**Indoor delivery robot for hotels, with two closed compartments**

**Who and why**
- Hotels need room orders taken from reception to the door, day and night, without staff.
- It rides the lifts alone, meets guests in corridors, and hands over goods without help.

**Carrying**
- Two separate compartments, each taking a bag 210 wide, 280 deep and 200 mm high.
- Payload 15 kg, shared equally.
- Goods within reach, between 280 and 1,050 mm above the floor.
- A litre spilt in a compartment stays out of the machinery.
- The guest confirms the delivery at the robot.

**Size and mass**
- At most 500 wide, 600 long (also while open) and 1,200 mm high.
- Passes lift doors 750 mm clear and turns on the spot within a 700 mm circle.
- At most 65 kg empty.

**Driving**
- 1.2 m/s on carpet and tile.
- The hotels' ramps reach 10 degrees (slower is allowed there); their sills reach 20 mm.
- Stops short of stairs from full speed.
- Runs 9 hours at an average of 50 W, then recharges unattended in under 5 hours.

**Safety around guests**
- Holds its place on a ramp when power fails, yet staff can move it with a dead battery.
- A 50 N push at the top edge doesn't tip it.
- A compartment opens in under 4 s. Closing, it presses with at most 100 N and backs off when touched.
- Without power, a compartment opens by hand with at most 120 N.

**Business**
- 2,000 a year.
- A middle-priced product: it must look finished in a lobby, but hotels compare prices.
- Processes and suppliers are open.

## Design

**What the brief comes down to**

I budget 50 kg empty. Adding up the pieces comes nearer 56.9 kg, so the load cases use 56.9 + 15 = 71.9 kg. On a 10 degree ramp that pulls back with 71.9 × 9.81 × sin 10° = 122 N. This force sizes motors, brakes and tyre grip. The small footprint under a tall cabinet makes nodding and tipping the second problem.

**Turning in a lift, crossing a sill**

1. *Two driven wheels on the middle axle, with four casters.* The body turns about its centre and sweeps a circle of about 610 mm. With the driven axle at the rear casters' line, the same body would sweep about 940 mm.

2. *Rockers instead of a rigid base.* The casters stand 185 mm before and behind the axle. On a rigid base, front casters on a 20 mm sill would lift the axle by 10 mm, and the drive wheels would hang. Each side therefore has an aluminium rocker, with a front caster at one end and a drive wheel at the other. Drive wheels on springs alone would get no more grip from a payload; the rockers pass on part of it. Their range is 7 degrees down and 8.5 up.

3. *A captive spring.* A spring of 3.1 N/mm, squeezed from 91 to 70 mm, adds about 65 N behind each axle. The tyres then bear about 330 N loaded, an estimate, so the ramp needs a friction of 122/330 = 0.37. A free spring would also help to lift the tail when someone pushes the cabinet forward. Its seat lands on a stop after 2.5 mm, about one degree, and from there the spring lifts no further.

4. *Hub motors, 24 V and 200 W, with 172 mm tyres.* The ramp needs 122 × 0.086 / 2 = 5.2 N m a wheel; each gives 7 rated and 18 peak. At a 20 mm step a tyre bearing 165 N needs 165 × 0.055 = 9.1 N m. Top speed is 133 rpm. No gearbox or belt is needed.

5. *Brakes that close without power.* Two of 9 N m hold 18 / 0.086 = 209 N, against 122. Two knobs in the tail free them through cables when the battery is dead. Each is an 8 mm triangle sunk in an 18 mm hole, too narrow for a grip, and turns by a socket key; the release button is a spring-return key switch. With plain knobs and a push button, any guest could free the brakes on a ramp. Downhill only 87 N is left for stopping, so the robot keeps to 0.5 m/s on slopes over 3 degrees.

**Opening without reaching into the corridor**

6. *Sash doors.* A hinged leaf over a 280 mm mouth would make the 525 mm robot about 800 mm long when open. Instead, the upper panel slides 300 mm down outside the lower, and the lower slides 300 mm up inside the upper. The faces are 6 mm apart. The price is that only one compartment opens at a time.

7. *Worm gearmotor, pinion and rack.* The motor gives 1 N m and is limited to 0.85, so the rack gets 0.85 × 0.9 / 0.012 = 64 N to move about 1.5 kg. Two linear guides carry both doors. The worm holds a door without power, and a hub that slips at 1 N m lets a hand move it with 83 N at the rack. The tooth then sees 83 / (1 × 8 × 0.34) = 31 MPa, little for C45.

8. *Guards that don't wait for software.* A light curtain crosses both mouths, and safety edges lie above and below the doorway. They bar the motor bridges' inputs directly, the lower edge those that bring either door down; the controller then backs the door off.

**Seeing past its own body**

9. *A slot between base and cabinet for the lidar.* On the roof it would scan a metre up, over low obstacles. In the slot it scans at about 225 mm and sees some 240 degrees. Ultrasonic rangers look ahead and astern, and a depth camera looks down the scoop in front.

10. *A cliff sensor in the nose.* It sees the casters' tracks from 510 mm ahead. A stop takes 1.2 × 0.1 + 1.2² / (2 × 2.4) = 0.42 m.

11. *The cabinet stands on four steel risers.* The slot leaves room for them only inside a neck 240 mm long, and the cabinet sways on them at sills. Its steel floor is therefore 4 mm thick; I estimate 92 MPa at a riser's edge, local peaks left out; still to be tested.

**Power and leads**

- The battery is 25.2 V, 25 Ah, low between the wheels: 630 Wh / 50 W = 12.6 h. A 20 Ah pack would last 10 h new, but under 9 once it had lost more than a tenth. The 35 cells of 5 Ah, about 21.5 across and 70 long, stand 22 apart in six rows of seven: 132 × 154 in a case of 140 × 176 × 80. Of those 42 places four make way for the screws and two for the socket, which leaves 36. The battery plugs itself in as its hatch closes.
- Both base covers meet the chassis through sprung pins, so no lead hangs between them.
- Motor leads are clamped on rocker and beam, with a free loop between.
- Cabinet leads climb in front of the bays and part at two socket rows.
- Bought: hub motors, casters, guides, gearmotors, slip hubs, battery, wheel driver, computer, sensors, screen and switches.
- With each robot come the staff's two keys, for the release button and the tail's knobs, and a suction handle for the doors.

**Making 2,000 a year**

- *Covers, shells, top, doors and liners:* injection-moulded ABS, mostly 3 mm. The volume pays for moulds, which form bosses and lapped seams in one shot. They ask for draft, and 0.8 mm of play where large mouldings meet sheet metal.
- *Chassis and frame:* laser-cut and bent, steel of mostly 3 mm below and aluminium of 2 mm above. The volume doesn't pay for stamping dies. Bends have the sheet's thickness as inside radius.
- *Rockers:* sawn from aluminium bar and milled, because axle seat and pivot must be true to each other.
- *Hexagon posts, rods, pins and pinions:* turned; pinions then hobbed.
- *Spill trays:* vacuum-formed polypropylene.
- *Base cable combs and battery pad:* die-cut.

**Assembly and service**

1. Fit rear casters, beams, pivot posts and rockers to the pan, then rods and springs.
2. Add battery strap, driver and boards; close with the deck, which loads the springs.
3. Mount computer and lidar; clamp the wheels in from below.
4. Set the band and cabinet floor on the risers; build frame, drives, shelves and liners.
5. Hang doors, side shells, front shell and top.
6. Insert the battery from below; slide on the base covers.

For service, the battery drops out after four screws, and the top lifts by 200 mm on its loops of cable.

**Check against the brief**

- Bag: met. The opening above the sill is 229 mm high; the tray's flat floor is about 234 × 316.
- Payload 15 kg, 7.5 a tray: to be tested, with the cabinet's sway.
- Reach: met, 315 to 950 mm.
- Litre of spill: met on the level, about 1.2 litres in the tray, with a sill behind it. **Missed up a 10 degree ramp:** the floor then leans 11 degrees toward the doors, and the sill holds back 26² × 280 / (2 × tan 11°) mm³ = 0.49 litres. It must grow to about 40 mm, which leaves 215 for the bag.
- Confirming: met, on a 10.1 inch touch screen.
- Size: met, 447 over the screw heads, 525 long, 1,044 high; open or shut.
- Lift door and turning: met, 447 wide and about 610 across the circle.
- Riding lifts alone: not shown. The robot can't press buttons; a radio link from its computer to the lift's control has to be worked out.
- Mass: met on paper, 50 to 57 kg; to be weighed.
- Speed: met by the motors; 7 N m at 133 rpm takes 98 W of each one's 200.
- Ramp: met for torque; grip to be tested.
- 20 mm sill: **missed on smooth floors.** A 65 mm caster there needs a push of 2.4 times its load. I estimate that the loaded robot needs a tyre friction of about 0.6 and a run-up; empty it may stall. The casters must grow: at 100 mm the push falls to 40 / 30 = 1.3 times the load. Whether that suffices, how far their seats on pan and rockers must rise, and how pan and covers make room for them to swivel, with a contact strip still inside 600 mm of length, has to be worked out.
- Stairs: 420 against 510 mm, if the tyres find a friction of 71.9 × 2.4 / 330 = 0.52, and more once the body nods off its springs; to be tested. If they slide, the sensor must look further ahead.
- Running time: met, 12.6 h with a new battery; with a fifth of its charge lost, 0.8 × 25 × 25.2 = 504 Wh still cover the 450 that 9 h take. Charging, through two contacts at the rear: a 9 h run's charge comes back in 450 / 25.2 / 5 = 3.6 h, or about 4.1 with the computer's 15 W running, and a wholly empty battery takes 5; the final taper and the docking are to be tested.
- Holding without power: met for the brakes, 209 against 122 N; the tyres' grip is to be tested. Moving with a dead battery: met, by the tail's knobs and their key.
- 50 N push: to be tested. I estimate 60 N fore and aft, though the empty robot's rear casters begin to lift at 44, and about 80 N sideways.
- Opening time: met, 300 / 101 = 3 s.
- Closing force: 64 N plus 15 N of door in a steady push. The motor's momentum can raise it until the hub slips, 83 + 15 = 98 N, too near 100 to call met; to be measured, and the doors slowed if it is more. Backing off: to be tested.
- Opening by hand: to be tested. The lower door, which must also be lifted, takes about 98 N, and the smooth panels have no handle. Staff use the suction handle that comes with the robot; on the lower door it only starts the lift, since it meets the upper panel, and a hand under the edge finishes it.
- Cost: not costed; moulds and bought units have to be quoted before release. Finished look: to be judged on moulded samples.

Other trade-offs: there is no bumper, so contact is felt only as a jolt or a rise in wheel current. A pressure-sensitive strip must run round the base, below the cliff sensor's view, and stop the wheels directly; its depth, within 500 mm of width, 600 of length and the 700 mm turning circle, and the speed near guests have to be worked out. A hard stop nods the empty body by up to an estimated 3 degrees. The lid over the service buttons hides them but doesn't lock, so anyone could switch the robot off; that closes the brakes, and freeing them takes a key.

**To do next**

The model that follows has none of this yet.

1. Contact strip: no robot goes out without it.
2. Sills: these hold up release too.
3. Higher sills in the bays, against spills on ramps.
4. The radio link to the lifts' control.

design.py (build123d, millimetres) builds the pieces and their assembly, and ends with product, the parts list, where each made piece names the folder of its shop programs. Its other words: bodies: what moves as one, the first standing still; joins: how the copies of a body hold; joints: a tree, each at 0 in the pose drawn; holds_by: the pair that keeps a setting, or hand, or load; loose: taken away before the rest moves; stops: copies that meet at the end of a range; couples: gears, screws, belts and cables; followers: pushed along until they touch; rolls: how it runs on the floor; springs: their two ends; cables: drawn only; order: each copy with the way it comes from, and how far; show: about six seconds of the product at work; along: threaded on before the wire is fixed; carries: the load of its use; yearly: how many are made in a year; spec: the ratings, loads, sizes and flows of such a product; drives: what moves each axis; tools: tool points with their payload. Part 1 of 4:

FILE: design.py
"""Hotel delivery robot: two bays with sash doors on a differential drive with sprung rockers.

The front faces -y, the axle lies along x, the floor is z = 0. Left and right are as seen from the front.
"""
from functools import cache
from math import acos, atan2, cos, degrees, pi, radians, sin, tan

from build123d import *


X, Y, Z = Vector(1, 0, 0), Vector(0, 1, 0), Vector(0, 0, 1)
SIDES = (-1, 1)
FRONT, REAR = -1, 1
UP, DOWN = ((Align.CENTER, Align.CENTER, end) for end in (Align.MIN, Align.MAX))

# ---- Outside
width, length, corner = 430, 520, 80
half_w, half_l = width / 2, length / 2
tangent_y = half_l - corner
wall, seam, draft = 3, 0.5, 1
cove = wall / 2  # the inside radius where two walls of a moulding meet; the outside has one wall more
shut_off = 3  # degrees, on an edge along which the mould's halves shut on each other
lip, lap, lap_play = 1.4, 4, 0.2  # half lap between the shells, the band and the top
shrink_play = 0.8  # a side, where a large moulding meets sheet metal
gate_w = 4.5  # the upright laps stop short of the front shell's gates

skirt_z, split_y, bow, base_draft, base_edge = 28.5, 35, 2.25, 0.6, 6
slot_z = {FRONT: 199, REAR: 220}
neck_y, neck_z, neck_corner = {FRONT: -62, REAR: 178}, 239.5, 35
swells = [(2, 126, 105), (4, 88, 125)]  # over the wheel: rise, top, half length
swell_blend, swell_run_out = 3, 9  # for each mm of rise
lamp_z, lamp_h, lamp_x = 172, 20, (92, 208)
lamp_rim, lamp_flange, lens_end = 4, 1.5, -206
dish = [(104, 104, 188, 158, 8), (88, 88, 183, 166, 4), 4]  # mouth, floor (top and bottom width, top, bottom, radius), depth
beacon = [(42, 42, 133, 123, 4), (36, 36, 130.5, 125.5, 2), 2.5]
funnel = [(56, 10, 112, 58, 3), (30, 22, 98, 91, 2), 14]
cliff_port = (20, 6)
cliff_eye, cliff_dip = (0, -243.5, 107.5), 14  # the zones over its axis see both casters' tracks from 510 ahead; a stop from top speed takes 420 with 0.1 s of delay
flank_screw_y, flank_screw_z = 20, (58, 214)
neck_screw = {FRONT: (168, 215), REAR: (150, 229)}
tail_screw = (50, 108)
knob_xz, knob_d, knob_window, knob_turn = (134, 112), 40, 42, 90  # one for each brake, sunk into the tail
contact_size, contact_z, contact_screw_x = (110, 14, 5), (140, 165), 40
spacer_d, washer_t, terminal_l = 6, 0.8, 16  # under the contacts' screws
vent_size, vent_x, vent_z = (60, 3), 90, (185, 192, 199)

band_z, band_top, band_edge = 240, 275, 6
band_opening, band_dam = (300, 216, 54), (2, 7)  # width, length, middle; a rim round it keeps spills out of the base
ranger_z, ranger_d, ranger_pitch, ranger_turn = 256, 14, 26, 20
receiver_d = 10  # the dock receiver and two rangers look astern
shell_top = 995
scoop = [(228, 228, 988, 480, 16), (212, 222, 956, 480, 10), 32]
scoop_end_depth, scoop_ramp = 1, 5  # the ramp, in degrees, runs its foot out
eyes = [(-46, 7, 4), (-19, 16, 7), (14, 14, 7), (40, 14, 7)]  # x, width, height
eye_z = 974
eye_seat, eye_wall = (116, 21), 1.5  # the wall is thinned behind the eyes, so that every lens sees from 20 to 75 degrees down
top_z, top_slope, top_edge = 1029, 2.4, 10
door_step, door_gap, door_travel = 9, 1.5, 300
door_z = {"upper": (585, 985.5), "lower": (284.5, 598)}
door_inset = {"upper": 0, "lower": door_step}

# ---- Top
well_size, well_y, well_z, well_corner = (180, 86), -105, 1013, 12
stop_at, stop_d, stop_head, stop_h = (0, -116), 22, 30, 31
button_at, button_d = {"power": (-38, -116), "release": (38, -116), "service": (0, -84)}, 16
finger_x, finger_d = 68, 20
lid_wall, lid_chamfer = 2.5, 1.2  # the chamfer clears the cove round the well's floor
screen_y, screen_glass, screen_body = 130, (250, 165, 2.4), (232, 148, 11)  # 10.1 inch, 224 x 126 visible
speaker_y, grille, grille_pitch = -15, (44, 2.5), 5
antenna_at = (112, -40)
top_screw_at = [(s * x, y) for x, y in ((70, -105), (146, 140)) for s in SIDES]
screw_well_d = 11

# ---- Chassis
plate, sheet = 3, 2
pan_z, pan_wall_y, wing_z = 36, 123, 85
wing_y, wing_w, wing_corner = {FRONT: -220, REAR: 251}, {FRONT: 208, REAR: 360}, {FRONT: 6, REAR: 55}
pan_ear, edge_break = (211, 105), 0.4
wheel_d, wheel_w, track = 172, 45, 350
wheel_slot, axle_slot = (52, 178), (96, 54)
axle_z, axle_d, axle_flats, axle_end = wheel_d / 2, 16, 14, 114
dowel_d, dowel_l, dowel_proud, dowel_tight, dowel_play = 4, 10, 2, 0.02, 0.3
hub_collar, release_neck, brake_lift = (34, 9.5), (8, 10, 42), 0.3
knob_y, knob_foot, knob_l, knob_cup, knob_drum, knob_neck, knob_screw_x, bowden_d = 229, (36, 22), 38.5, (18, 16), (8, 16), (9, 26), 11, 5
knob_key, knob_key_sunk = 8, 4  # a triangle, by its height, for a socket key; the cup round it is too narrow for a grip
caster_x, caster_y, caster_d, caster_trail, caster_pitch = 140, 185, 65, 20, 45
rod_x, rod_y, rod_d, rod_chamfer = 124, 42, 10, 0.5
rod_hole_d, rod_hole_y = 20, (-rod_y, rod_y + 1)  # the carrier swings clear of both rods
carrier_w, carrier_h, carrier_z, carrier_ends = 36, 40, 81, (-215, 66)
foot_t, foot_l = 6, 60
cap_size, cap_screw = (36, 50, 12), (10, 16)
pivot_y, pivot_z, pin_d, pin_chamfer, pin_tight, end_float = -98, carrier_z + carrier_h / 2, 16, 0.8, 0.05, 0.4
pin_seat_l, pin_collar_d, pin_relief = 20, 22, (15.4, 2)
pivot_post, pivot_post_screw, pivot_washer = (22, 36), (9, 116), (25, 6.4, 1.5)
bush_d, bush_l, bush_flange, bush_chamfer = 18, 17, (24, 1), 0.5
droop, bump = 7, 8.5  # degrees; the foot and the crest of a 10 degree ramp take 6.9, a 20 mm sill under the wheel 8.5
droop_sleeve_d, bump_sleeve_d, sleeve_grip = 30, 24, 0.4
spring_d, spring_wire, spring_coils, spring_free = 32, 2.8, 8, 91
seat_flange, seat_hub, seat_bore, seat_drop = (34, 4), (25, 16), 10.2, 2.5
seat_stop = (12.7, 1.2)  # tube: outside, wall
deck_z, deck_w, deck_edge = 195, 410, (-53, 169)
tongue_w, tongue_end, tongue_z = 210, -232, 161
beam_x, beam_h, beam_foot, beam_screw = 78, 42, (26, 155, 212), (94, (167, 200))  # foot: width, from, to
tab_w = 20
post_af, riser_af, post_bore = 13, 17, 16
stud_l, stud_chamfer, stud_relief = 12, 0.8, (4.6, 2)
post_at = {FRONT: (90, -142), REAR: (rod_x, 142)}
battery_size, battery_screw, battery_thread = (140, 176, 80), (50, 68), 7
battery_socket_xy, battery_socket_size, battery_socket_ear, battery_nose, battery_nose_in = (-58, 40), (14, 36, 26), (16, 56, 23), (10, 30), 8
hatch_size, hatch_screw = (172, 192), (79, (-52, 78))
cliff_size, cliff_ear, cliff_screw_x, rear_cliff_y = (26, 10, 9), (44, 2), 17, 236
lead_hole, lead_rim, lead_hole_y = (20, 12), 1.5, 148
pad_size, pad_corner, pad_fitted = (80, 116, 10), 6, 7
strap_w, strap_foot = 142, 112
driver_size, driver_screw = (97, 150, 31), (30, 69)
computer_size, computer_y, computer_screw = (160, 110, 36), 55, (88, 35)
port_h, plug_l = 13, 7
driver_end, motor_port_y, motor_lead_d = driver_size[1] / 2 - 13, 0, 6
clamp_y, clamp_w, clamp_offset, clamp_thread, motor_loop_y = -27, 10, 18, 8, -62
base_comb_y, base_comb_size = 81, (152, 33)
driver_ports = {"supply": (12, REAR, 7), "bus out": (-18, REAR, 4), "stop": (41, REAR, 3), "bus in": (12, FRONT, 4)}  # x, end, cable
base_ways = {"battery": (-58, 138, 7, (REAR,)), "gauge": (-58, 146, 3, (FRONT,)), "base": (-69, 150, 5, SIDES), "lidar": (53, 150, 5, SIDES),
             "cliff": (64, 146, 3, SIDES), "monitor": (64, 150, 3, SIDES)}  # beside the wheel driver: x, z, cable, the combs that it passes
pin_block_x, pin_block_size, pin_block_ear, pin_block_screw = {FRONT: 70, REAR: -96}, (26, 20, 14), 32, (7, -26)
spring_pin, pad_plate = (3, 3, 5, 8), (26, 8, 12)  # pin: across, long, pitch, height
clip_size, clip_lead = (12, 12, 8), (3, 5)  # lead: across, height
lamp_lead_z, lamp_lead_x, lamp_clip_x, charge_clip_z = 149, 104, (0, -75), 135
computer_ports = {"supply": (16, REAR, 4), "bus": (-18, REAR, 4), "lidar": (50, REAR, 5), "camera": (-50, FRONT, 4), "service": (-18, FRONT, 3),
                  "screen": (12, FRONT, 6), "left antenna": (-41, FRONT, 2), "right antenna": (49, FRONT, 2)}
lidar_y, lidar_d, lidar_base, lidar_top, lidar_ear = -172, 62, (76, 200), 237, 32
lidar_hole = lidar_base[0] + 2
apron_front, apron_post_l, apron_post = -157, 30, (25, (-126, -73))
board_t, board_corner, board_hole_d, board_margin, standoff_l = 1.6, 3, 3.2, 5, 12
power_size, power_y = (150, 80), 207
control_size, control_y, control_at = (130, 70), -180, (100, 790)
power_plugs = {"battery": (-63, 12), "drive": (63, 12), "charge": (-40, -8), "base": (-54, -32), "power": (-31, -32), "stop": (-5, -32), "computer": (16, -32), "cabinet": (38, -32),
               "release": (56, -32), "enable": (69, -18), "monitor": (44, -2)}
control_plugs = {"supply": (-34, 28), "out A": (-13, 28), "out B": (11, 28), "rangers": (34, 28), "cliff": (48.5, 28),
                 **{f"in {k + 1}": (-37 + 14 * k, -28) for k in range(4)}, "bus": (36, -28),
                 "emitter": (59, 17), "receiver": (59, 5), "upper edge": (59, -6), "lower edge": (59, -16)}
grommet_hole, grommet_rim = (120, 30), 3
deck_hole_y, tongue_hole_y, trunk_y = 140, -100, -158
comb_size, comb_grip, comb_z, ranger_lead_x = (126, 31, 8), 0.4, (450, 900), 22
socket_w, socket_l, socket_screw_x = 126, 12, 70
cabinet_socket_z, top_socket_y, top_socket_h = 585, -30, 8

# ---- Cabinet frame, bays and doors
floor_z, floor_t, roof_z = 270, 4, 968
frame_x, frame_foot = 160, 24
frame_z = floor_z + floor_t
frame_mid = (frame_z + roof_z) / 2
frame_h = roof_z - frame_z
bulkhead_y, fascia_y, return_h = -135, 226, 22
foot_screw_x, foot_screw_y = 174, (-105, 15, 130)  # the last holds the foot down beside the rear riser
frame_screw_z = (320, frame_mid, 922)
frame_window = (150, 190)
roof_x, roof_y, roof_tab = 182, (-200, 165), 24
shell_screw_z, front_boss_x, front_boss_y = 984, 135, -226
boss_d, insert_d, insert_l = 11, 5.6, 8  # the hole for an M4 heat-set insert with a 6.3 knurl
side_return, rib_size = {FRONT: 26, REAR: 35.5}, (1.8, 8)
hanger_y, hanger_z, hanger_spacer_l, hanger_neck, hanger_head, hanger_drop = (-105, 75), 180, 35, (5, 2.5), (9, 2.5), 8
jamb_y, jamb_size, jamb_screw_y, jamb_screw_z = 177, (10, 20), 190, (-300, 0, 300)
header_foot, header_screw, soffit_z = 152, (100, 162), 996
edge_y, edge_w, edge_h = 183, 14, 9
curtain_size, curtain_x, curtain_lead = (9, 11, 640), 152, (131, 4, 652)  # lead: x of its grommet, off the door frame, z
band_boss_at = [(s * 195, e * 110) for s in SIDES for e in SIDES] + [(0, e * 210) for e in SIDES]
bay_w, bay_h, bay_corner, bay_flange = 280, 255, 15, 4
sill_h, sill_t, bond = 26, 5, 0.2
bay_floor_z = (315, 695)
mouth_y = fascia_y + shrink_play
bay_depth = mouth_y - bulkhead_y - sheet
bay_screw = (110, 90)
gate_hole_d = 12  # in the bulkhead, round each liner's gate
shelf_y, shelf_l, shelf_screw_y = 15, 220, 60
access_d = 16
tray_size, tray_t, tray_rim = (244, 326, 20), 1.8, 6
rail_y, rail_size, rail_pitch, rail_screw_holes = 150, (8, 12, 680), 25, (-11, -6, 0, 6, 11)  # MGN12 rail
block_size, block_height, block_pitch, block_thread = (10, 27, 45), 13, 20, 3.5  # MGN12H block
bracket_x = frame_x + sheet + block_height
bracket_z, bracket_h, bracket_y, bracket_tip = 306, 60, 198, 197
bracket_end = {"drive": 112, "guide": 134}
door_boss_x, door_boss_pitch = 188, 40
door_rib_t, door_rib_edge = 2.4, [(170, tangent_y), (168, 226), (158, 241)]
bow_size, bow_wrap, bow_margin = (3, 25), 65, 2
module, teeth, backlash = 1, 24, 0.1
pinion_y, pinion_w, hub_d, hub_l, shaft_d, shaft_flat = 100, 8, 20, 8, 8, 3
slip_seat_d, slip_nut, slip_hole_d = 12, (18, 5.5), 20
pitch_r = module * teeth / 2
rack_w, rack_back, rack_screw_y = 10, 11, 6
buffer_h = 3
rack_top = frame_h / 2 - sheet - buffer_h
rack_bottom = door_travel - rack_top
rack_x, rack_y = bracket_x - rack_w / 2, pinion_y + pitch_r
guide_size, guide_pitch = (12, 10, 30), 18
gearbox_size, gearbox_screw = (30, 58, 40), ((9, -33), 14)
switch_size, switch_y, switch_z, switch_holes = (7, 27, 12), 95.5, 335, (-9, -1)
camera_size, camera_screw_x, mount_y, mount_w = (106, 24, 22), 25, -182, 76
window_size, window_gap = (112, 18, 1.5), 1

CLEAR = {3: 3.4, 4: 4.5, 6: 6.6}
CLINCH = {3: (4.2, 6.3, 1.5), 4: (5.4, 7.9, 2), 6: (8.7, 11, 4)}  # shank, body, height
tapping_pilot = 2.3  # for 2.9 mm screws in acetal
standoff_d = 4.2


def slope(angle):
    return tan(radians(angle))


def facing(point, way):
    """A place whose z axis points that way."""
    return Plane(point, z_dir=way).location


def across(y, way=1):
    """An upright plane at y whose sketch reads x and z; it faces the rear (1, with x reversed) or the front (-1)."""
    return Plane((0, y, 0), x_dir=(-way, 0, 0), z_dir=(0, way, 0))


def local(origin, places):
    """Places as seen from a piece's own origin."""
    return [origin.inverse() * place for place in places]


def behind(places, grip):
    """The places of nuts on the far side of a grip."""
    return [place * Pos(0, 0, -grip) * Rot(180, 0, 0) for place in places]


def flank_x(y, end=FRONT):
    """The base's half width: it is widest where its two covers meet."""
    return half_w + bow * (y - end * tangent_y) / (split_y - end * tangent_y)


def slope_plane(pocket, z, inward=0):
    """The plane of a pocket's sloping ceiling at a height, facing into the robot."""
    (_, _, top, _, _), (_, _, floor_top, _, _), depth = pocket
    normal = Vector(0, top - floor_top, depth).normalized()
    return Plane(Vector(0, -half_l + depth * (top - z) / (top - floor_top), z) + normal * inward, x_dir=X, z_dir=normal)


# ---- Where the pieces stand
pan_at, deck_at, floor_at, roof_at = (Pos(0, 0, z) for z in (pan_z, deck_z, floor_z, roof_z))
pan_top, wing_top, deck_top, tongue_top = (z + plate for z in (pan_z, wing_z, deck_z, tongue_z))
band_at, shell_at, top_at = Pos(0, 0, band_z), Pos(0, 0, band_top), Pos(0, 0, shell_top)
about_z = {-1: Rot(0, 0, 180), 1: Rot(0, 0, 0)}
about_y = {-1: Rot(0, 180, 0), 1: Rot(0, 0, 0)}
wheel_at = [about_z[s] * Pos(track / 2, 0, axle_z) for s in SIDES]
carrier_at = [Pos(s * rod_x, 0, carrier_z) for s in SIDES]
carrier_top, cap_z = carrier_z + carrier_h, axle_z - axle_flats / 2 - cap_size[2]
pivot_post_x = beam_x + plate + pivot_post[0] / 2
pivot_post_at = [about_z[s] * Pos(pivot_post_x, s * pivot_y, pan_top) for s in SIDES]
post_face_x, journal_l = beam_x + plate + pivot_post[0], carrier_w + 2 * bush_flange[1] + end_float
pin_l = round(rod_x + journal_l / 2 - post_face_x, 2)
pin_at = [facing((s * post_face_x, pivot_y, pivot_z), s * X) for s in SIDES]
dowel_at = [Pos(s * rod_x, 0, axle_z + axle_flats / 2 - dowel_proud) for s in SIDES]
foot_at = [Pos(s * caster_x, -caster_y, wing_z) * about_z[s] for s in SIDES]
rod_xy = [(s * rod_x, e * rod_y) for s in SIDES for e in SIDES]
spring_xy = rod_xy[1::2]
spring_z = carrier_top + seat_flange[1]
spring_fitted = deck_z - spring_z
knob_at = [Pos(s * knob_xz[0], knob_y, wing_top) for s in SIDES]
knob_h = knob_xz[1] - wing_top
caster_xy = [(s * caster_x, e * caster_y) for e in SIDES for s in SIDES]
caster_turn = (55, 65, 0, 0)
fork_at = [Pos(x, y, 0) * Rot(0, 0, turn) for (x, y), turn in zip(caster_xy, caster_turn)]
roller_at = [place * Pos(0, caster_trail, caster_d / 2) for place in fork_at]
post_xy = {e: [(s * post_at[e][0], post_at[e][1]) for s in SIDES] for e in SIDES}
riser_xy = [(s * rod_x, -rod_y) for s in SIDES] + post_xy[REAR]
strap_top = pan_z + battery_size[2] + pad_fitted + sheet
strap_at, hatch_at = Pos(0, 0, pan_top), Pos(0, 0, pan_z - plate)
battery_socket_at = Pos(*battery_socket_xy, strap_top)
driver_port_z = strap_top + port_h
base_comb_at = {e: across(e * base_comb_y + comb_size[2] / 2, -1).location * Pos(0, strap_top, 0) for e in SIDES}
clamp_h = (rod_x - carrier_w / 2 - beam_x - plate) / 2
lead_clamp_at = [Plane((s * (rod_x - carrier_w / 2), clamp_y, axle_z + clamp_offset), x_dir=-Z, z_dir=-s * X).location for s in SIDES]
lead_clamp_at += [Plane((s * (beam_x + plate), clamp_y, driver_port_z - clamp_offset), x_dir=Z, z_dir=s * X).location for s in SIDES]
pin_block_y = half_l - wall - pad_plate[1] - spring_pin[1]
pin_block_at = [Pos(pin_block_x[FRONT], -pin_block_y, tongue_z) * Rot(180, 0, 0), Pos(pin_block_x[REAR], pin_block_y, wing_top)]
charge_lead_x = [pin_block_x[REAR] - s * spring_pin[2] for s in SIDES]
clip_at = [Plane((x, wall - half_l, lamp_lead_z), x_dir=X, z_dir=Y).location for x in lamp_clip_x]
clip_at += [Plane((charge_lead_x[1], half_l - wall, charge_clip_z), x_dir=Z, z_dir=-Y).location]
beam_at = [about_z[s] * Pos(beam_x, 0, wing_top) for s in SIDES]
apron_at = Pos(0, 0, tongue_top + apron_post_l)
power_at = Pos(0, power_y, wing_z + standoff_l)
control_places = [Pos(0, control_y, wing_z + standoff_l),
                  Plane((control_at[0], bulkhead_y + sheet - standoff_l, control_at[1]), x_dir=Z, z_dir=-Y).location]
side_at = {s: Pos(0, 0, frame_mid) * about_y[s] for s in SIDES}  # the right side drives the upper door, the left the lower
frame_at = {s: Pos(s * frame_x, 0, frame_mid) for s in SIDES}
bulkhead_at, fascia_at = Pos(0, bulkhead_y, frame_mid), Pos(0, fascia_y, frame_mid)
bay_at = [Pos(0, mouth_y, z + bay_h / 2) for z in bay_floor_z]
shelf_at = [Pos(0, mouth_y, z - wall) * Rot(-draft, 0, 0) * Pos(0, shelf_y - mouth_y, 0) for z in bay_floor_z]
tray_at = [Pos(0, mouth_y + wall, z) * Rot(-draft, 0, 0) * Pos(0, -(bay_depth + sill_t) / 2, 0) for z in bay_floor_z]
sill_at = [place * across(wall, -1).location for place in bay_at]
door_at = {door: Pos(0, 0, z[0]) for door, z in door_z.items()}
bow_at = {"upper": Pos(0, 0, door_z["upper"][0] + bow_margin), "lower": Pos(0, 0, door_z["lower"][1] - bow_margin - bow_size[1])}
edge_at = [Pos(0, 0, frame_z), Pos(0, 0, soffit_z) * about_y[-1]]
curtain_at = [Pos(s * curtain_x, fascia_y, (sum(bay_floor_z) + bay_h) / 2) * about_y[s] for s in SIDES]
side_shell_at = [Pos(0, 0, (band_top + shell_top) / 2) * about_y[s] * Pos(half_w - wall, 0, (band_top - shell_top) / 2) for s in SIDES]
header_at = Pos(0, 0, roof_z + sheet)
cabinet_socket_at = Plane((0, bulkhead_y, cabinet_socket_z), x_dir=X, z_dir=-Y).location
top_socket_at = Pos(0, top_socket_y, roof_z + sheet)
top_face = Plane((0, 0, top_z), x_dir=X, z_dir=(0, slope(top_slope), 1))
ranger_at = [Pos(s * (half_w - corner), -tangent_y, ranger_z) * Rot(0, 0, s * ranger_turn) * Pos(0, 0.5 + 1.5 * abs(s) - corner, 0) for s in (-1, 0, 1)]
ranger_at += [about_z[-1] * place for place in ranger_at[::2]]
receiver_at = about_z[-1] * ranger_at[1]
pocket_growth = 2  # a pocket's back is this much wider all round than its face
window_plane = slope_plane(scoop, eye_z, eye_wall)
camera_plane = window_plane.offset(window_size[2] + window_gap)
cliff_z = (funnel[0][2] + funnel[1][2]) / 2
cliff_plane = Plane(cliff_eye, x_dir=X, z_dir=(0, 1, slope(cliff_dip)))
cliff_at = [cliff_plane.location, Pos(0, rear_cliff_y, wing_z - cliff_size[2])]
lead_grommet_at = Pos(0, lead_hole_y, wing_z) * Rot(0, 0, 90)
guard_grommet_at = [across(fascia_y, -1).location * Pos(s * curtain_lead[0], curtain_lead[2], 0) for s in SIDES]
grommet_at = {plate: [Pos(0, deck_hole_y, deck_z), Pos(0, tongue_hole_y, tongue_z)], floor_t: [Pos(0, trunk_y, floor_z)],
              sheet: [Pos(0, trunk_y, roof_z), Plane((0, bulkhead_y + sheet, frame_mid), x_dir=X, z_dir=-Y).location]}


def board_holes(size):
    return [Pos(s * (size[0] / 2 - board_margin), e * (size[1] / 2 - board_margin)) for s in SIDES for e in SIDES]


# ---- Where the screws stand: under the head, z away from the work
caster_screws = [facing((x + s * caster_pitch / 2, y + e * caster_pitch / 2, wing_top), Z) for x, y in caster_xy[2:] for s in SIDES for e in SIDES]
caster_screws += [place * Pos(caster_pitch / 2, e * caster_pitch / 2, foot_t) for place in foot_at for e in SIDES]
carrier_hole_x = rod_x - caster_x + caster_pitch / 2
long_caster_screws, caster_foot_screws = ([place * Pos(rod_x - caster_x + s * carrier_hole_x, e * caster_pitch / 2, carrier_top - wing_z) for place in foot_at for e in SIDES] for s in SIDES)
pivot_screws = [place * Pos(0, 0, pin_l + pivot_washer[2]) for place in pin_at]
post_web_screws = [facing((s * beam_x, pivot_y + e * pivot_post_screw[0], pivot_post_screw[1]), -s * X) for s in SIDES for e in SIDES]
post_foot_screws = [facing((s * pivot_post_x, pivot_y + e * pivot_post_screw[0], pan_z), -Z) for s in SIDES for e in SIDES]
post_top_screws = [facing((s * pivot_post_x, pivot_y, tongue_top), Z) for s in SIDES]
cliff_screws = [place * Pos(s * cliff_screw_x, 0, cliff_size[2] - cliff_ear[1]) * Rot(180, 0, 0) for place in cliff_at for s in SIDES]
rod_screws = [facing((x, y, pan_z), -Z) for x, y in rod_xy]
deck_screws = [facing((s * rod_x, rod_y, deck_top), Z) for s in SIDES] + [facing((x, y, tongue_top), Z) for x, y in post_xy[FRONT]] + post_top_screws
post_nuts = [facing((x, y, wing_z), -Z) for e in SIDES for x, y in post_xy[e]]
riser_screws = [facing((x, y, frame_z), Z) for x, y in riser_xy]
cap_holes = [(s * cap_screw[0], e * cap_screw[1]) for s in SIDES for e in SIDES]
clamp_screws = [place * facing((x, y, cap_z - carrier_z), -Z) for place in carrier_at for x, y in cap_holes]
strap_screws = [facing((s * 50, e * (strap_foot - 8), pan_top + sheet), Z) for s in SIDES for e in SIDES]
hatch_screws = [facing((s * hatch_screw[0], y, pan_z - plate), -Z) for s in SIDES for y in hatch_screw[1]]
battery_screws = [facing((s * battery_screw[0], e * battery_screw[1], pan_z - plate), -Z) for s in SIDES for e in SIDES]
battery_socket_screws = [battery_socket_at * Pos(0, e * battery_socket_ear[2], plate) for e in SIDES]
knob_screws = [place * facing((s * knob_screw_x, 0, -plate), -Z) for place in knob_at for s in SIDES]
lead_clamp_screws = [place * Pos(0, 0, sheet) for place in lead_clamp_at]
pin_block_screws = [place * Pos(s * pin_block_screw[0], pin_block_screw[1], plate) for place in pin_block_at for s in SIDES]
beam_screws = [facing((s * beam_screw[0], e * y, wing_top + plate), Z) for s in SIDES for e in SIDES for y in beam_screw[1]]
apron_posts = [facing((s * apron_post[0], y, tongue_top), Z) for s in SIDES for y in apron_post[1]]
apron_screws = [place * Pos(0, 0, apron_post_l + sheet) for place in apron_posts]
driver_screws = [facing((s * driver_screw[0], e * driver_screw[1], strap_top + plate), Z) for s in SIDES for e in SIDES]
computer_screws = [facing((s * computer_screw[0], computer_y + e * computer_screw[1], deck_top + sheet), Z) for s in SIDES for e in SIDES]
lidar_screws = [facing((s * lidar_ear, lidar_y + e * lidar_ear, tongue_top + plate), Z) for s in SIDES for e in SIDES]
board_feet = [place * hole for place, size in zip([power_at, *control_places], (power_size, control_size, control_size)) for hole in board_holes(size)]
standoffs = [place * Pos(0, 0, -standoff_l) for place in board_feet]
board_screws = [place * Pos(0, 0, board_t) for place in board_feet]
flank_out = [flank_x(flank_screw_y) + rise for rise in (swells[-1][0], 0)]
flank_screws = [facing((s * (x + 0.04), flank_screw_y, z), s * X) for s in SIDES for x, z in zip(flank_out, flank_screw_z)]
flank_grip = flank_x(flank_screw_y) + 0.04 - flank_x(flank_screw_y - tab_w / 2) + wall + plate
neck_screws = {e: [facing((s * neck_screw[e][0], neck_y[e], neck_screw[e][1]), e * Y) for s in SIDES] for e in SIDES}
tail_screws = [facing((s * tail_screw[0], half_l, tail_screw[1]), Y) for s in SIDES]
contact_holes = [Plane((s * contact_screw_x, half_l - wall, z), x_dir=-X, z_dir=-Y).location for z in contact_z for s in SIDES]
contact_screws = [place * Pos(0, 0, washer_t) for place in contact_holes]
band_screws = [facing((x, y, frame_z), Z) for x, y in band_boss_at]
foot_screws = [facing((s * foot_screw_x, y, frame_z + sheet), Z) for s in SIDES for y in foot_screw_y]
roof_screws = [facing((s * foot_screw_x, y, roof_z + sheet), Z) for s in SIDES for y in foot_screw_y]
frame_out = frame_x + sheet
bulkhead_screws = [facing((s * frame_out, bulkhead_y + 14, z), s * X) for s in SIDES for z in frame_screw_z]
fascia_screws = [facing((s * frame_out, fascia_y - 14, z), s * X) for s in SIDES for z in frame_screw_z]
shelf_holes = [facing((s * frame_out, e * shelf_screw_y, -14), s * X) for s in SIDES for e in SIDES]
shelf_screws = [place * hole for place in shelf_at for hole in shelf_holes]
bay_holes = [facing((s * bay_screw[0], wall - bay_depth, e * bay_screw[1]), Y) for s in SIDES for e in SIDES]
liner_screws = [place * hole for place in bay_at for hole in bay_holes]
rail_screws = [side_at[s] * facing((frame_out + 3.5, rail_y, k * rail_pitch), X) for s in SIDES for k in rail_screw_holes]
block_holes = [(rail_y + s * block_pitch / 2, e * block_pitch / 2) for s in SIDES for e in SIDES]
bracket_at = {"upper": {1: side_at[1] * Pos(bracket_x, 0, bracket_z), -1: side_at[-1] * Pos(bracket_x, 0, -bracket_z)},
              "lower": {-1: side_at[-1] * Pos(bracket_x, 0, bracket_z), 1: side_at[1] * Pos(bracket_x, 0, -bracket_z)}}
DOORS = {"upper": 1, "lower": -1}  # the side that drives each
block_screws = [place * facing((plate, y, z), X) for door in DOORS for place in bracket_at[door].values() for y, z in block_holes]
door_holes = [facing((door_boss_x - bracket_x, bracket_y - plate, e * door_boss_pitch / 2), -Y) for e in SIDES]
door_screws = {door: [place * hole for place in bracket_at[door].values() for hole in door_holes] for door in DOORS}
rack_holes = [facing((plate, rack_y + rack_screw_y, e * door_boss_pitch / 2), X) for e in SIDES]
rack_screws = [bracket_at[door][s] * hole for door, s in DOORS.items() for hole in rack_holes]
gearbox_holes = [(y, e * gearbox_screw[1]) for y in gearbox_screw[0] for e in SIDES]
motor_at = [side_at[s] * Pos(frame_x, pinion_y, 0) for s in DOORS.values()]
pinion_at = [side_at[s] * Plane((rack_x - pinion_w / 2, pinion_y, 0), x_dir=Y, z_dir=X).location for s in DOORS.values()]
motor_screws = [place * facing((sheet, y, z), X) for place in motor_at for y, z in gearbox_holes]
set_screws = [place * facing((-shaft_flat - 5, 0, pinion_w + hub_l / 2), -X) for place in pinion_at]
guide_at = [side_at[s] * Pos(frame_out, rack_y + rack_back + 0.2 + guide_size[1] / 2, 0) for s in DOORS.values()]
guide_screws = [place * facing((-sheet, 0, e * guide_pitch / 2), -X) for place in guide_at for e in SIDES]
switch_at = [side_at[s] * Pos(frame_out, switch_y, e * switch_z) for s in DOORS.values() for e in SIDES]
switch_screws = [place * facing((switch_size[0], y, 0), X) for place in switch_at for y in switch_holes]
buffer_at = [side_at[s] * facing((rack_x, rack_y + rack_back / 2, e * (frame_h / 2 - sheet)), e * Z) for s in DOORS.values() for e in SIDES]
hanger_reach = half_w - wall - frame_out - lap_play - hanger_spacer_l
hanger_feet = [facing((-hanger_reach, y, (shell_top - band_top) / 2 + e * hanger_z), -X) for y in hanger_y for e in SIDES]
hanger_spacers = [place * foot for place in side_shell_at for foot in hanger_feet]
hangers = [place * Pos(0, 0, hanger_spacer_l) for place in hanger_spacers]
jamb_at = [side_at[s] * Pos(frame_out, jamb_y, 0) for s in SIDES]
jamb_holes = [facing((sheet, jamb_screw_y - jamb_y, z), X) for z in jamb_screw_z]
jamb_screws = [place * hole for place in jamb_at for hole in jamb_holes]
header_screws = [facing((s * header_screw[0], header_screw[1], roof_z + 2 * sheet), Z) for s in SIDES]
socket_screws = [place * Pos(s * socket_screw_x, 0, plate) for place in (cabinet_socket_at, top_socket_at) for s in SIDES]
front_screws = [facing((s * front_boss_x, front_boss_y + sheet, shell_screw_z), Y) for s in SIDES]
top_screws = [facing((x, y, roof_z + sheet + wall), Z) for x, y in top_screw_at]
camera_screws = [camera_plane.location * Pos(s * camera_screw_x, 0, camera_size[2] + sheet) for s in SIDES]
mount_screws = [facing((s * camera_screw_x, mount_y - 7, roof_z + 2 * sheet), Z) for s in SIDES]


# ---- Sketches that several pieces share
def plan(inset, z):
    """The cabinet's outline, drawn in by an inset."""
    with BuildSketch(Plane.XY.offset(z)) as outline:
        RectangleRounded(width - 2 * inset, length - 2 * inset, corner - inset)
    return outline.sketch


def rounded(plane, w, h, r, at=(0, 0)):
    with BuildSketch(plane) as outline:
        with Locations(at):
            RectangleRounded(w, h, r)
    return outline.sketch


def strip(plane, points, t):
    """The section of bent sheet along its middle line; every bend has the thickness as its inside radius."""
    points = [Vector(*p) for p in points]
    ways = [(b - a).normalized() for a, b in zip(points, points[1:])]
    left, right, radii = [], [], []
    for point, before, after in zip(points, [ways[0], *ways], [*ways, ways[-1]]):
        step = Z.cross(before + after) * (t / 2 / (1 + before.dot(after)))
        left.append(point + step)
        right.append(point - step)
        if abs(turn := before.cross(after).Z) > 1e-6:
            radii += [(left[-1], t if turn > 0 else 2 * t), (right[-1], 2 * t if turn > 0 else t)]
    with BuildSketch(plane) as section:
        Polygon(*right, *left[::-1], align=None)
        for point, radius in radii:
            fillet(section.vertices().sort_by_distance(point)[0], radius)
    return section.sketch


def flange(heel, out, up, height, t, reach=0):
    """The section of a square flange: heel is its outside corner, and the plate ends 2 t + reach short of it."""
    return strip(Plane(heel, x_dir=out, z_dir=out.cross(up)), [(-2 * t - reach - 1, t / 2), (-t / 2, t / 2), (-t / 2, height)], t)


def turned(points, axis=Axis.Z):
    """A solid of revolution: points are (radius, z) about z, or (x, radius) about x."""
    with BuildPart() as body:
        with BuildSketch(Plane.XZ):
            Polygon(*points, align=None)
        revolve(axis=axis)
    return body.part


def insert_hole(depth):
    """A boss's hole below z = 0: the insert's seat, and a taper down to the wall."""
    return turned([(0, 0), (0, -depth), (insert_d / 2 - (depth - insert_l) * slope(draft), -depth), (insert_d / 2, -insert_l), (insert_d / 2, 0)])


def pocket_edge(shape, grow, y, y_bottom=None):
    """One edge of a pocket in the front, a trapezoid with round corners; it may lean from y at its top to y_bottom, and then ends square."""
    w_top, w_bottom, top, bottom, radius = shape
    rise = Vector(0, 0 if y_bottom is None else y - y_bottom, top - bottom)
    with BuildSketch(Plane((0, y, top), x_dir=X, z_dir=X.cross(rise))) as outline:
        Polygon((-w_bottom / 2 - grow, -rise.length - grow), (w_bottom / 2 + grow, -rise.length - grow), (w_top / 2 + grow, grow), (-w_top / 2 - grow, grow), align=None)
        fillet(outline.vertices().sort_by(Axis.Y)[0 if y_bottom is None else 2:], radius + grow)
    return outline.sketch


def pocket_edges(pocket, inset, end_depth=None):
    """Mouth and floor of a pocket, on the outside (inset 0) or on the back of the wall."""
    mouth, floor, depth = pocket
    grow, y = pocket_growth * inset / wall, inset - half_l
    return [pocket_edge(mouth, grow, y, end_depth and y), pocket_edge(floor, grow, y + depth, end_depth and y + end_depth)]


# ---- Base covers
def base_outline(end, inset, face_y, radius, z):
    """Half of the base or of its neck in plan, running past the split."""
    past, face = split_y - end * 10, face_y - end * inset
    with BuildSketch(Plane.XY.offset(z)) as outline:
        corners = [(s * (flank_x(y, end) - inset), y) for s, y in ((-1, face), (1, face), (1, past), (-1, past))]
        Polygon(*corners[::-end], align=None)
        fillet([v for v in outline.vertices() if abs(v.Y - face) < 0.01], radius - inset)
    return outline.sketch


def drafted(z, end, way):
    """A level that faces up (1) or down (-1) and leans toward one end, for the mould."""
    return Plane((0, split_y, z), x_dir=X, z_dir=(0, end * slope(base_draft), way))


def swell_edge(end, side, out, top, half, radius):
    """One edge of the swell over a wheel, parallel to the flank."""
    along = Vector(side * (flank_x(1, end) - flank_x(0, end)), 1, 0).normalized()
    plane = Plane((side * (flank_x(0, end) + out), 0, top - 100), x_dir=along, z_dir=along.cross(Z))
    return rounded(plane, 2 * half, 200, radius)


def neck_foot(end, inset):
    """The neck with a cove round its foot, as far as the slot's floor is flat."""
    floor = drafted(slot_z[end] - inset, end, 1)
    with BuildPart() as foot:
        extrude(rounded(floor, 2 * width, length, corner), amount=-base_edge)
        extrude(base_outline(end, inset, neck_y[end], neck_corner, lamp_z), amount=neck_z + 5 - lamp_z, dir=Z)
        fillet(foot.faces().filter_by(floor).sort_by(Axis.Z)[-1].inner_wires()[0].edges().sort_by(Axis.Y)[::-end][:-1], cove + inset)
        extrude(base_outline(end, base_edge, end * half_l, corner, 0), amount=neck_z, dir=Z, mode=Mode.INTERSECT)
    return foot.part


@cache
def base_body(end, inset):
    """The solid shape of the front or rear cover; with an inset, the room inside it."""
    with BuildPart() as body:
        extrude(base_outline(end, inset, end * half_l, corner, 0), amount=neck_z, dir=Z)
        split(bisect_by=drafted(slot_z[end] - inset, end, 1), keep=Keep.BOTTOM)
        rim = body.faces().sort_by(Axis.Z)[-1].edges().sort_by(Axis.Y)[::-end][:-1]
        fillet(rim, base_edge - inset)
        extrude(base_outline(end, inset, neck_y[end], neck_corner, lamp_z), amount=neck_z + 5 - lamp_z, dir=Z)
        add(neck_foot(end, inset))
        for side in SIDES:
            for rise, top, half in swells:
                loft([swell_edge(end, side, -0.5 - inset, top + swell_blend * rise, half + swell_run_out * rise, 30),
                      swell_edge(end, side, rise - inset, top, half, 20)], ruled=True)
        if end == FRONT:
            for pocket in (dish, beacon, funnel):
                loft(pocket_edges(pocket, inset), ruled=True, mode=Mode.SUBTRACT)
        if not inset:
            split(bisect_by=drafted(neck_z, end, 1), keep=Keep.BOTTOM)
            split(bisect_by=drafted(skirt_z, end, -1), keep=Keep.BOTTOM)
            split(bisect_by=across(split_y + end * seam / 2, end))
    return body.part


def lamp_outline(side, grow, z, rim=0):
    """A lamp's outline where it leaves the cover, seen from the front."""
    inner, outer = lamp_x[0] - grow - rim, lamp_x[1] + grow + 0.5
    return rounded(across(-tangent_y - 12, -1), outer - inner, lamp_h + 2 * (grow + rim + 0.5), 7 + grow, (side * (inner + outer) / 2, z))


def notch_x(y):
    """Half the width of the front cover's notch."""
    return lidar_hole / 2 / cos(radians(shut_off)) + (y - lidar_y) * slope(shut_off)


def lidar_notch():
    """It widens toward the rear and is open there, so that the cover draws off past the lidar"""
    front, rear = lidar_y - lidar_hole / 2 * sin(radians(shut_off)), neck_y[FRONT] + 2 * wall
    with BuildPart() as notch:
        with BuildSketch(Plane.XY.offset(slot_z[FRONT] - 10)):
            with Locations((0, lidar_y)):
                Circle(lidar_hole / 2)
            Polygon(*[(s * notch_x(y), y) for s, y in ((-1, front), (1, front), (1, rear), (-1, rear))], align=None)
        extrude(amount=neck_z - slot_z[FRONT] + 10)
    return notch.part


@cache
def front_cover_moulding():
    with BuildPart() as cover:
        add(base_body(FRONT, 0))
        add(base_body(FRONT, wall), mode=Mode.SUBTRACT)
        for side in SIDES:
            extrude(lamp_outline(side, 0, lamp_z), amount=75, taper=draft, mode=Mode.SUBTRACT)
        extrude(rounded(across(funnel[2] + 2 * wall - half_l, -1), *cliff_port, 2.5, (0, cliff_z + 1)), amount=25, taper=draft, mode=Mode.SUBTRACT)
        add(lidar_notch(), mode=Mode.SUBTRACT)
        with Locations(*neck_screws[FRONT]):
            Hole(CLEAR[4] / 2, 2 * wall)
    return cover.part


def make_front_cover():
    with BuildPart() as cover:
        add(front_cover_moulding())
        with Locations(*flank_screws):
            Hole(CLEAR[4] / 2, 2 * wall)
    return cover.part


def make_rear_cover():
    with BuildPart() as cover:
        add(base_body(REAR, 0))
        add(base_body(REAR, wall), mode=Mode.SUBTRACT)
        with Locations(*neck_screws[REAR], *tail_screws):
            Hole(CLEAR[4] / 2, 2 * wall)
        with Locations(*contact_holes):
            Hole(spacer_d / 2 + 0.15, 2 * wall)
        with BuildSketch(across(half_l)):  # vents
            with Locations(*[(s * vent_x, z) for s in SIDES for z in vent_z]):
                SlotOverall(*vent_size)
        extrude(amount=-wall, mode=Mode.SUBTRACT)
        with BuildSketch(across(half_l, -1)):  # windows for the brakes' knobs
            with Locations(*[(s * knob_xz[0], knob_xz[1]) for s in SIDES]):
                Circle(knob_window / 2)
        extrude(amount=3 * wall, taper=-draft, mode=Mode.SUBTRACT)
    return cover.part


def corner_skin(inset):
    """The base's front corner, solid behind an inset, about the lamp's height."""
    with BuildPart() as block:
        extrude(base_outline(FRONT, inset, -half_l, corner, -lamp_h), amount=2 * lamp_h, dir=Z)
    return block.part


@cache
def lens_body():
    with BuildPart() as pane:
        extrude(lamp_outline(1, -0.2, 0), amount=75, taper=draft)
        add(corner_skin(0), mode=Mode.INTERSECT)
    with BuildPart() as body:
        extrude(lamp_outline(1, -0.2, 0, lamp_rim), amount=75, taper=draft)
        add(corner_skin(wall + 0.1), mode=Mode.INTERSECT)
        add(pane.part)
        split(bisect_by=across(lens_end, -1))
    return body.part


def make_lamp_lens():
    with BuildPart() as lens:
        add(lens_body())
        add(corner_skin(wall + lamp_flange), mode=Mode.SUBTRACT)
    return lens.part


# ---- Band, shells, top and doors
@cache
def band_body(inset):
    with BuildPart() as body:
        extrude(plan(inset, band_top - band_z), amount=band_top - band_z - inset, dir=-Z, taper=draft)
        fillet(body.faces().sort_by(Axis.Z)[0].edges(), band_edge - inset)
    return body.part


@cache
def band_moulding():
    with BuildPart() as band:
        add(band_body(0))
        add(band_body(wall), mode=Mode.SUBTRACT)
        extrude(plan(lip, band_top - band_z), amount=lap, dir=-Z, taper=draft, mode=Mode.SUBTRACT)
        extrude(rounded(Plane.XY.offset(wall), *[size + 2 * band_dam[0] for size in band_opening[:2]], 10 + band_dam[0], (0, band_opening[2])), amount=band_dam[1], taper=draft)
        extrude(rounded(Plane.XY.offset(wall + band_dam[1]), *band_opening[:2], 10, (0, band_opening[2])), amount=wall + band_dam[1], dir=-Z, taper=draft, mode=Mode.SUBTRACT)
        with BuildSketch(Plane.XY.offset(wall)):
            with Locations(*band_boss_at):
                Circle(boss_d / 2 + 0.5)
        extrude(amount=floor_z - band_z - wall, taper=draft)
        with Locations(*[(x, y, floor_z - band_z) for x, y in band_boss_at]):
            add(insert_hole(floor_z - band_z - wall), mode=Mode.SUBTRACT)
    return band.part


ranger_holes = local(band_at, [place * facing((s * ranger_pitch / 2, 0, 0), -Y) for place in ranger_at for s in SIDES])
receiver_hole = band_at.inverse() * receiver_at * facing((0, 0, 0), -Y)
ranger_hole_d, receiver_hole_d = ranger_d + bond, receiver_d + bond


def make_sensor_band():
    with BuildPart() as band:
        add(band_moulding())
        with Locations(*ranger_holes):
            Hole(ranger_hole_d / 2, 8)
        with Locations(receiver_hole):
            Hole(receiver_hole_d / 2, 8)
    return band.part


shell_h = shell_top - band_top


def scoop_body(inset):
    """The scoop's hollow, or with an inset its back, on a slab that lies before the wall; floor and mouth are rounded."""
    foot = Vector(0, inset - half_l, scoop[0][3] - band_top)
    with BuildPart() as hollow:
        loft([edge.moved(shell_at.inverse()) for edge in pocket_edges(scoop, inset, scoop_end_depth)], ruled=True)
        with Locations(foot):
            Box(width, 2 * wall, shell_h, align=(Align.CENTER, Align.MAX, Align.MIN))
        split(bisect_by=Plane(foot))
        fillet(hollow.faces().filter_by(GeomType.PLANE).sort_by(Axis.Y)[-1].edges().sort_by(Axis.Z)[1:], cove + inset)
        mouth = hollow.faces().filter_by(Plane.XZ).sort_by(Axis.Y)[-1].edges().filter_by_position(Axis.X, corner - half_w, half_w - corner)
        fillet(mouth.sort_by(Axis.Z)[:-1], cove + wall - inset)
        split(bisect_by=Plane(foot, x_dir=X, z_dir=(0, -1, slope(scoop_ramp))))
    return hollow.part


@cache
def front_shell_body():
    with BuildPart() as body:
        extrude(plan(0, seam), amount=shell_h - 2 * seam)
        extrude(plan(lip + lap_play, lap_play - lap), amount=shell_h + 2 * (lap - lap_play))
        split(bisect_by=across(-tangent_y - seam / 2, -1))
        add(scoop_body(0), mode=Mode.SUBTRACT)
    return body.part


def make_front_shell():
    with BuildPart() as room:
        extrude(plan(wall, -2 * lap), amount=shell_h + 4 * lap)
        add(scoop_body(wall), mode=Mode.SUBTRACT)
    with BuildPart() as seat:
        extrude(rounded(across(scoop[2] - half_l, -1), eye_seat[0] + 1, eye_seat[1] + 1, 3, (0, camera_plane.origin.Z - 1 - band_top)), amount=scoop[2], taper=draft)
        split(bisect_by=Plane(window_plane.origin - Z * band_top, X, window_plane.z_dir))
    with BuildPart() as rebates:
        extrude(plan(lip, -2 * lap), amount=shell_h + 4 * lap)
        split(bisect_by=across(-tangent_y - lap - seam / 2))
        with Locations((0, -tangent_y, shell_h / 2)):
            Box(width, 4 * lap, gate_w + 2 * lap, mode=Mode.SUBTRACT)
    with BuildPart() as shell:
        add(front_shell_body())
        add([room.part, seat.part, rebates.part], mode=Mode.SUBTRACT)
        with BuildSketch(across(scoop[2] - half_l, -1)):
            for x, w, h in eyes:
                with Locations((x, eye_z - band_top)):
                    SlotOverall(w + 0.5, h + 0.5)
        extrude(amount=scoop[2], taper=draft, mode=Mode.SUBTRACT)
        inside = across(wall - half_l)
        with BuildSketch(inside):
            with Locations(*[(s * front_boss_x, shell_screw_z - band_top) for s in SIDES]):
                Circle(boss_d / 2 + 0.5)
        extrude(amount=front_boss_y + half_l - wall, taper=draft)
        with Locations(*[place * Pos(0, 0, -sheet) for place in local(shell_at, front_screws)]):
            add(insert_hole(front_boss_y + half_l - wall), mode=Mode.SUBTRACT)
        with BuildSketch(inside):  # ribs beside and under the scoop
            with Locations(*[(s * 126, shell_h / 2 - 10) for s in SIDES]):
                Rectangle(rib_size[0], shell_h - 80)
            with Locations((0, 60), (0, 150)):
                Rectangle(252, rib_size[0])
        extrude(amount=rib_size[1], taper=draft)
    return shell.part

@cache
def side_shell_body():
    with BuildPart() as body:
        with Locations((0, 0, shell_h / 2)):
            Box(wall, 2 * tangent_y - seam, shell_h - 2 * seam, align=(Align.MIN, Align.CENTER, Align.CENTER))
            Box(wall - lip - lap_play, 2 * tangent_y - seam, shell_h + 2 * (lap - lap_play), align=(Align.MIN, Align.CENTER, Align.CENTER))
        tongue_h = (shell_h - gate_w) / 2 - seam - 3 * lap
        with Locations(*[(0, seam / 2 - tangent_y, z) for z in (seam, shell_h - seam - tongue_h)]):
            Box(wall - lip - lap_play, lap, tongue_h, align=(Align.MIN, Align.MAX, Align.MIN))
    return body.part


def make_side_shell():
    """Its inner face lies on x = 0. It hangs on four studs in the frame's keyholes, and the top holds it down; its rear return closes the doorway's side."""
    inside = Plane((0, 0, shell_h / 2), x_dir=-Y, z_dir=-X)
    with BuildPart() as shell:
        add(side_shell_body())
        for e in SIDES:
            with BuildSketch(inside):
                with Locations((-e * (tangent_y - seam / 2 - wall / 2), 0)):
                    Rectangle(wall, shell_h - 2 * wall)
            extrude(amount=side_return[e] - wall, taper=draft)
            fillet(shell.edges().sort_by_distance((0, e * (tangent_y - seam / 2 - wall), shell_h / 2))[0], cove)
        for w, h, places in ((2 * (tangent_y - 2), rib_size[0], [(0, z) for z in (-300, -100, 100, 300)]), (rib_size[0], 600, [(-y, 0) for y in hanger_y])):  # ribs
            with BuildSketch(inside):
                with Locations(*places):
                    Rectangle(w, h)
            extrude(amount=rib_size[1], taper=draft)
        with Locations(*hanger_feet):
            Cone(boss_d / 2 + hanger_reach * slope(draft), boss_d / 2, hanger_reach, align=DOWN)
            add(insert_hole(hanger_reach), mode=Mode.SUBTRACT)
    return shell.part


top_plane = Plane(top_face.origin - Z * shell_top, top_face.x_dir, top_face.z_dir)


@cache
def top_body(inset):
    """The top's solid shape with its well and screen seat; with an inset, the room under it."""
    with BuildPart() as body:
        extrude(plan(inset, 0), amount=60, taper=draft)
        split(bisect_by=top_plane.offset(-inset), keep=Keep.BOTTOM)
        fillet(body.faces().sort_by(Axis.Z)[-1].edges(), top_edge - inset)
        extrude(rounded(Plane.XY.offset(55), *[size + 2 * inset for size in well_size], well_corner + inset, (0, well_y)),
                amount=55 - (well_z - shell_top) + inset, dir=-Z, taper=draft, mode=Mode.SUBTRACT)
        fillet(body.faces().filter_by(Plane.XY).sort_by(Axis.Z)[-1].edges(), cove + inset)
        fillet(body.faces().filter_by(top_plane)[0].inner_wires()[0].edges(), cove + wall - inset)
        extrude(rounded(top_plane.offset(1), *[size + 2 + 2 * inset for size in screen_glass[:2]], 6 + inset, (0, screen_y)),
                amount=screen_glass[2] + 1 + inset, dir=-top_plane.z_dir, taper=10, mode=Mode.SUBTRACT)
    return body.part


well_mouth_z = [well_z if abs(y - well_y) < well_size[1] / 2 else top_z - y * slope(top_slope) for _, y in top_screw_at]


def screw_wells(grow, height=80):
    """The four wells through which the top is screwed to the roof: their hollow, or with a wall their outside. One plug fits all their mouths."""
    foot = roof_z + sheet + wall - shell_top - grow
    with BuildPart() as wells:
        for (x, y), mouth in zip(top_screw_at, well_mouth_z):
            radius = screw_well_d / 2 + grow * 0.8 + (max(well_mouth_z) - mouth) * slope(1.5)
            with Locations((x, y, foot)):
                Cone(radius, radius + height * slope(1.5), height, align=UP)
    return wells.part


def make_top():
    with BuildPart() as wells:
        add(screw_wells(wall))
        add(top_body(wall / 2), mode=Mode.INTERSECT)
        add(screw_wells(wall, shell_top - roof_z))
    with BuildPart() as top:
        add(top_body(0))
        add(top_body(wall), mode=Mode.SUBTRACT)
        extrude(plan(lip, 0), amount=lap, taper=draft, mode=Mode.SUBTRACT)
        add(wells.part)
        fillet(top.edges(Select.NEW), cove)
        add(screw_wells(0), mode=Mode.SUBTRACT)
        with Locations(*local(top_at, top_screws)):
            Hole(CLEAR[4] / 2, 2 * wall)
        with BuildSketch():
            with Locations((0, screen_y - 0.2)):
                RectangleRounded(screen_body[0] + 3, screen_body[1] + 3, 4)
            with Locations(stop_at):
                Circle(stop_d / 2 + 0.2)  # 22 mm panel hole
            with Locations(*button_at.values()):
                Circle(button_d / 2 + 0.1)  # 16 mm panel holes
            with Locations((0, speaker_y)):
                with GridLocations(0, grille_pitch, 1, 5):
                    SlotOverall(*grille)
        extrude(amount=60, mode=Mode.SUBTRACT)
    return top.part


lid_plane = Plane(top_face.origin - Vector(0, well_y, well_z), top_face.x_dir, top_face.z_dir)


@cache
def lid_body(inset):
    with BuildPart() as body:
        extrude(rounded(Plane.XY, *[size - 2 - 2 * inset for size in well_size], well_corner - 1 - inset), amount=40, taper=draft)
        split(bisect_by=lid_plane.offset(-inset), keep=Keep.BOTTOM)
        fillet(body.faces().sort_by(Axis.Z)[-1].edges(), 1.5 * lid_wall - inset)
    return body.part


def make_button_lid():
    """It keeps guests from the power and release buttons, leaves the stop button free, and lifts off by two finger holes."""
    with BuildPart() as lid:
        add(lid_body(0))
        chamfer(lid.faces().sort_by(Axis.Z)[0].edges(), lid_chamfer)
        add(lid_body(lid_wall), mode=Mode.SUBTRACT)
        with Locations((stop_at[0], stop_at[1] - well_y, 0)):
            Hole(stop_head / 2 + 8, 40)
        with Locations(*[(s * finger_x, 0, 0) for s in SIDES]):
            Hole(finger_d / 2, 40)
    return lid.part


@cache
def door_body(door):
    with BuildPart() as body:
        extrude(plan(door_inset[door], 0), amount=door_z[door][1] - door_z[door][0])
        split(bisect_by=across(tangent_y + door_gap))
    return body.part


def door(which):
    """A panel that wraps both rear corners, with two bosses in each; ribs run across it and brace them to the wall"""
    inset, height = door_inset[which] + wall, door_z[which][1] - door_z[which][0]
    feet = [place * Pos(0, 0, -plate) for place in local(door_at[which], door_screws[which])]
    with BuildPart() as bosses:
        with BuildSketch(across(half_l, -1)):
            with Locations(*[(0, foot.position.Z) for foot in feet[:2]]):
                Rectangle(width, door_rib_t)
        extrude(amount=half_l - bracket_y - plate, taper=base_draft)
        with BuildSketch():
            Polygon(*door_rib_edge, *[(-x, y) for x, y in door_rib_edge[::-1]], align=None)
        extrude(amount=height, mode=Mode.SUBTRACT)
        with Locations(*feet):
            Cone(boss_d / 2 + 60 * slope(base_draft), boss_d / 2, 60, align=DOWN)
            add(insert_hole(60), mode=Mode.SUBTRACT)
        extrude(plan(inset - 1, 0), amount=height, mode=Mode.INTERSECT)
    with BuildPart() as panel:
        add(door_body(which))
        extrude(plan(inset, 0), amount=door_z[which][1] - door_z[which][0], mode=Mode.SUBTRACT)
        add(bosses.part)
    return panel.part


def make_upper_door():
    return door("upper")


def make_lower_door():
    return door("lower")


def door_bow(which):
    """A steel flat that is bonded in behind a door's free edge, with elastic glue"""
    inset, centre = door_inset[which] + wall + bond, half_w - corner
    end = (centre + 2 * corner * sin(radians(bow_wrap)), tangent_y + 2 * corner * cos(radians(bow_wrap)))
    half = [(centre, tangent_y), end, (end[0], length)]
    with BuildPart() as flat:
        with BuildSketch():
            add(plan(inset, 0))
            add(plan(inset + bow_size[0], 0), mode=Mode.SUBTRACT)
            Polygon(*half, *[(-x, y) for x, y in half[::-1]], align=None, mode=Mode.INTERSECT)
        extrude(amount=bow_size[1])
    return flat.part


def make_upper_door_bow():
    return door_bow("upper")


def make_lower_door_bow():
    return door_bow("lower")


@cache
def liner_body():
    with BuildPart() as body:
        extrude(rounded(across(0, -1), bay_w + 2 * wall, bay_h + 2 * wall, bay_corner + wall), amount=bay_depth, taper=draft)
        fillet(body.faces().sort_by(Axis.Y)[0].edges(), 8)
        extrude(rounded(across(0), bay_w + 2 * (wall + bay_flange), bay_h + 2 * (wall + bay_flange), bay_corner + wall + bay_flange), amount=wall)
    return body.part


def make_bay_liner():
    """24 litres; its origin is the middle of its mouth, behind the flange."""
    with BuildPart() as room:
        extrude(rounded(across(wall, -1), bay_w, bay_h, bay_corner), amount=bay_depth, taper=draft)
        fillet(room.faces().sort_by(Axis.Y)[0].edges(), 8 - wall)
    with BuildPart() as liner:
        add(liner_body())
        add(room.part, mode=Mode.SUBTRACT)
        with Locations(*bay_holes):
            Hole(CLEAR[4] / 2, 2 * wall)
    return liner.part


def make_bay_sill():
    """It is cemented into the liner's mouth, where it stops the tray and its load short of the doors, and dams what is spilt."""
    with BuildPart() as sill:
        with BuildSketch():
            RectangleRounded(bay_w - 2 * bond, bay_h - 2 * bond, bay_corner - bond)
            with Locations((0, sill_h)):
                Rectangle(bay_w, bay_h, mode=Mode.SUBTRACT)
        extrude(amount=sill_t)
    return sill.part


def tray_body(inset):
    """The tray's underside, or with an inset its hollow."""
    w, l, h = tray_size
    with BuildPart() as body:
        extrude(rounded(Plane.XY.offset(h), w + 8 - 2 * inset, l + 8 - 2 * inset, 24 - inset), amount=h - inset, dir=-Z, taper=15)
        fillet(body.faces().sort_by(Axis.Z)[0].edges(), 5 - inset)
    return body.part


def make_spill_tray():
    w, l, h = tray_size
    with BuildPart() as tray:
        add(tray_body(0))
        extrude(rounded(Plane.XY.offset(h), w + 8 + 2 * tray_rim, l + 8 + 2 * tray_rim, 1), amount=-tray_t)
        add(tray_body(tray_t), mode=Mode.SUBTRACT)
        fillet(tray.faces().sort_by(Axis.Z)[-1].inner_wires()[0].edges(), tray_t)
    return tray.part
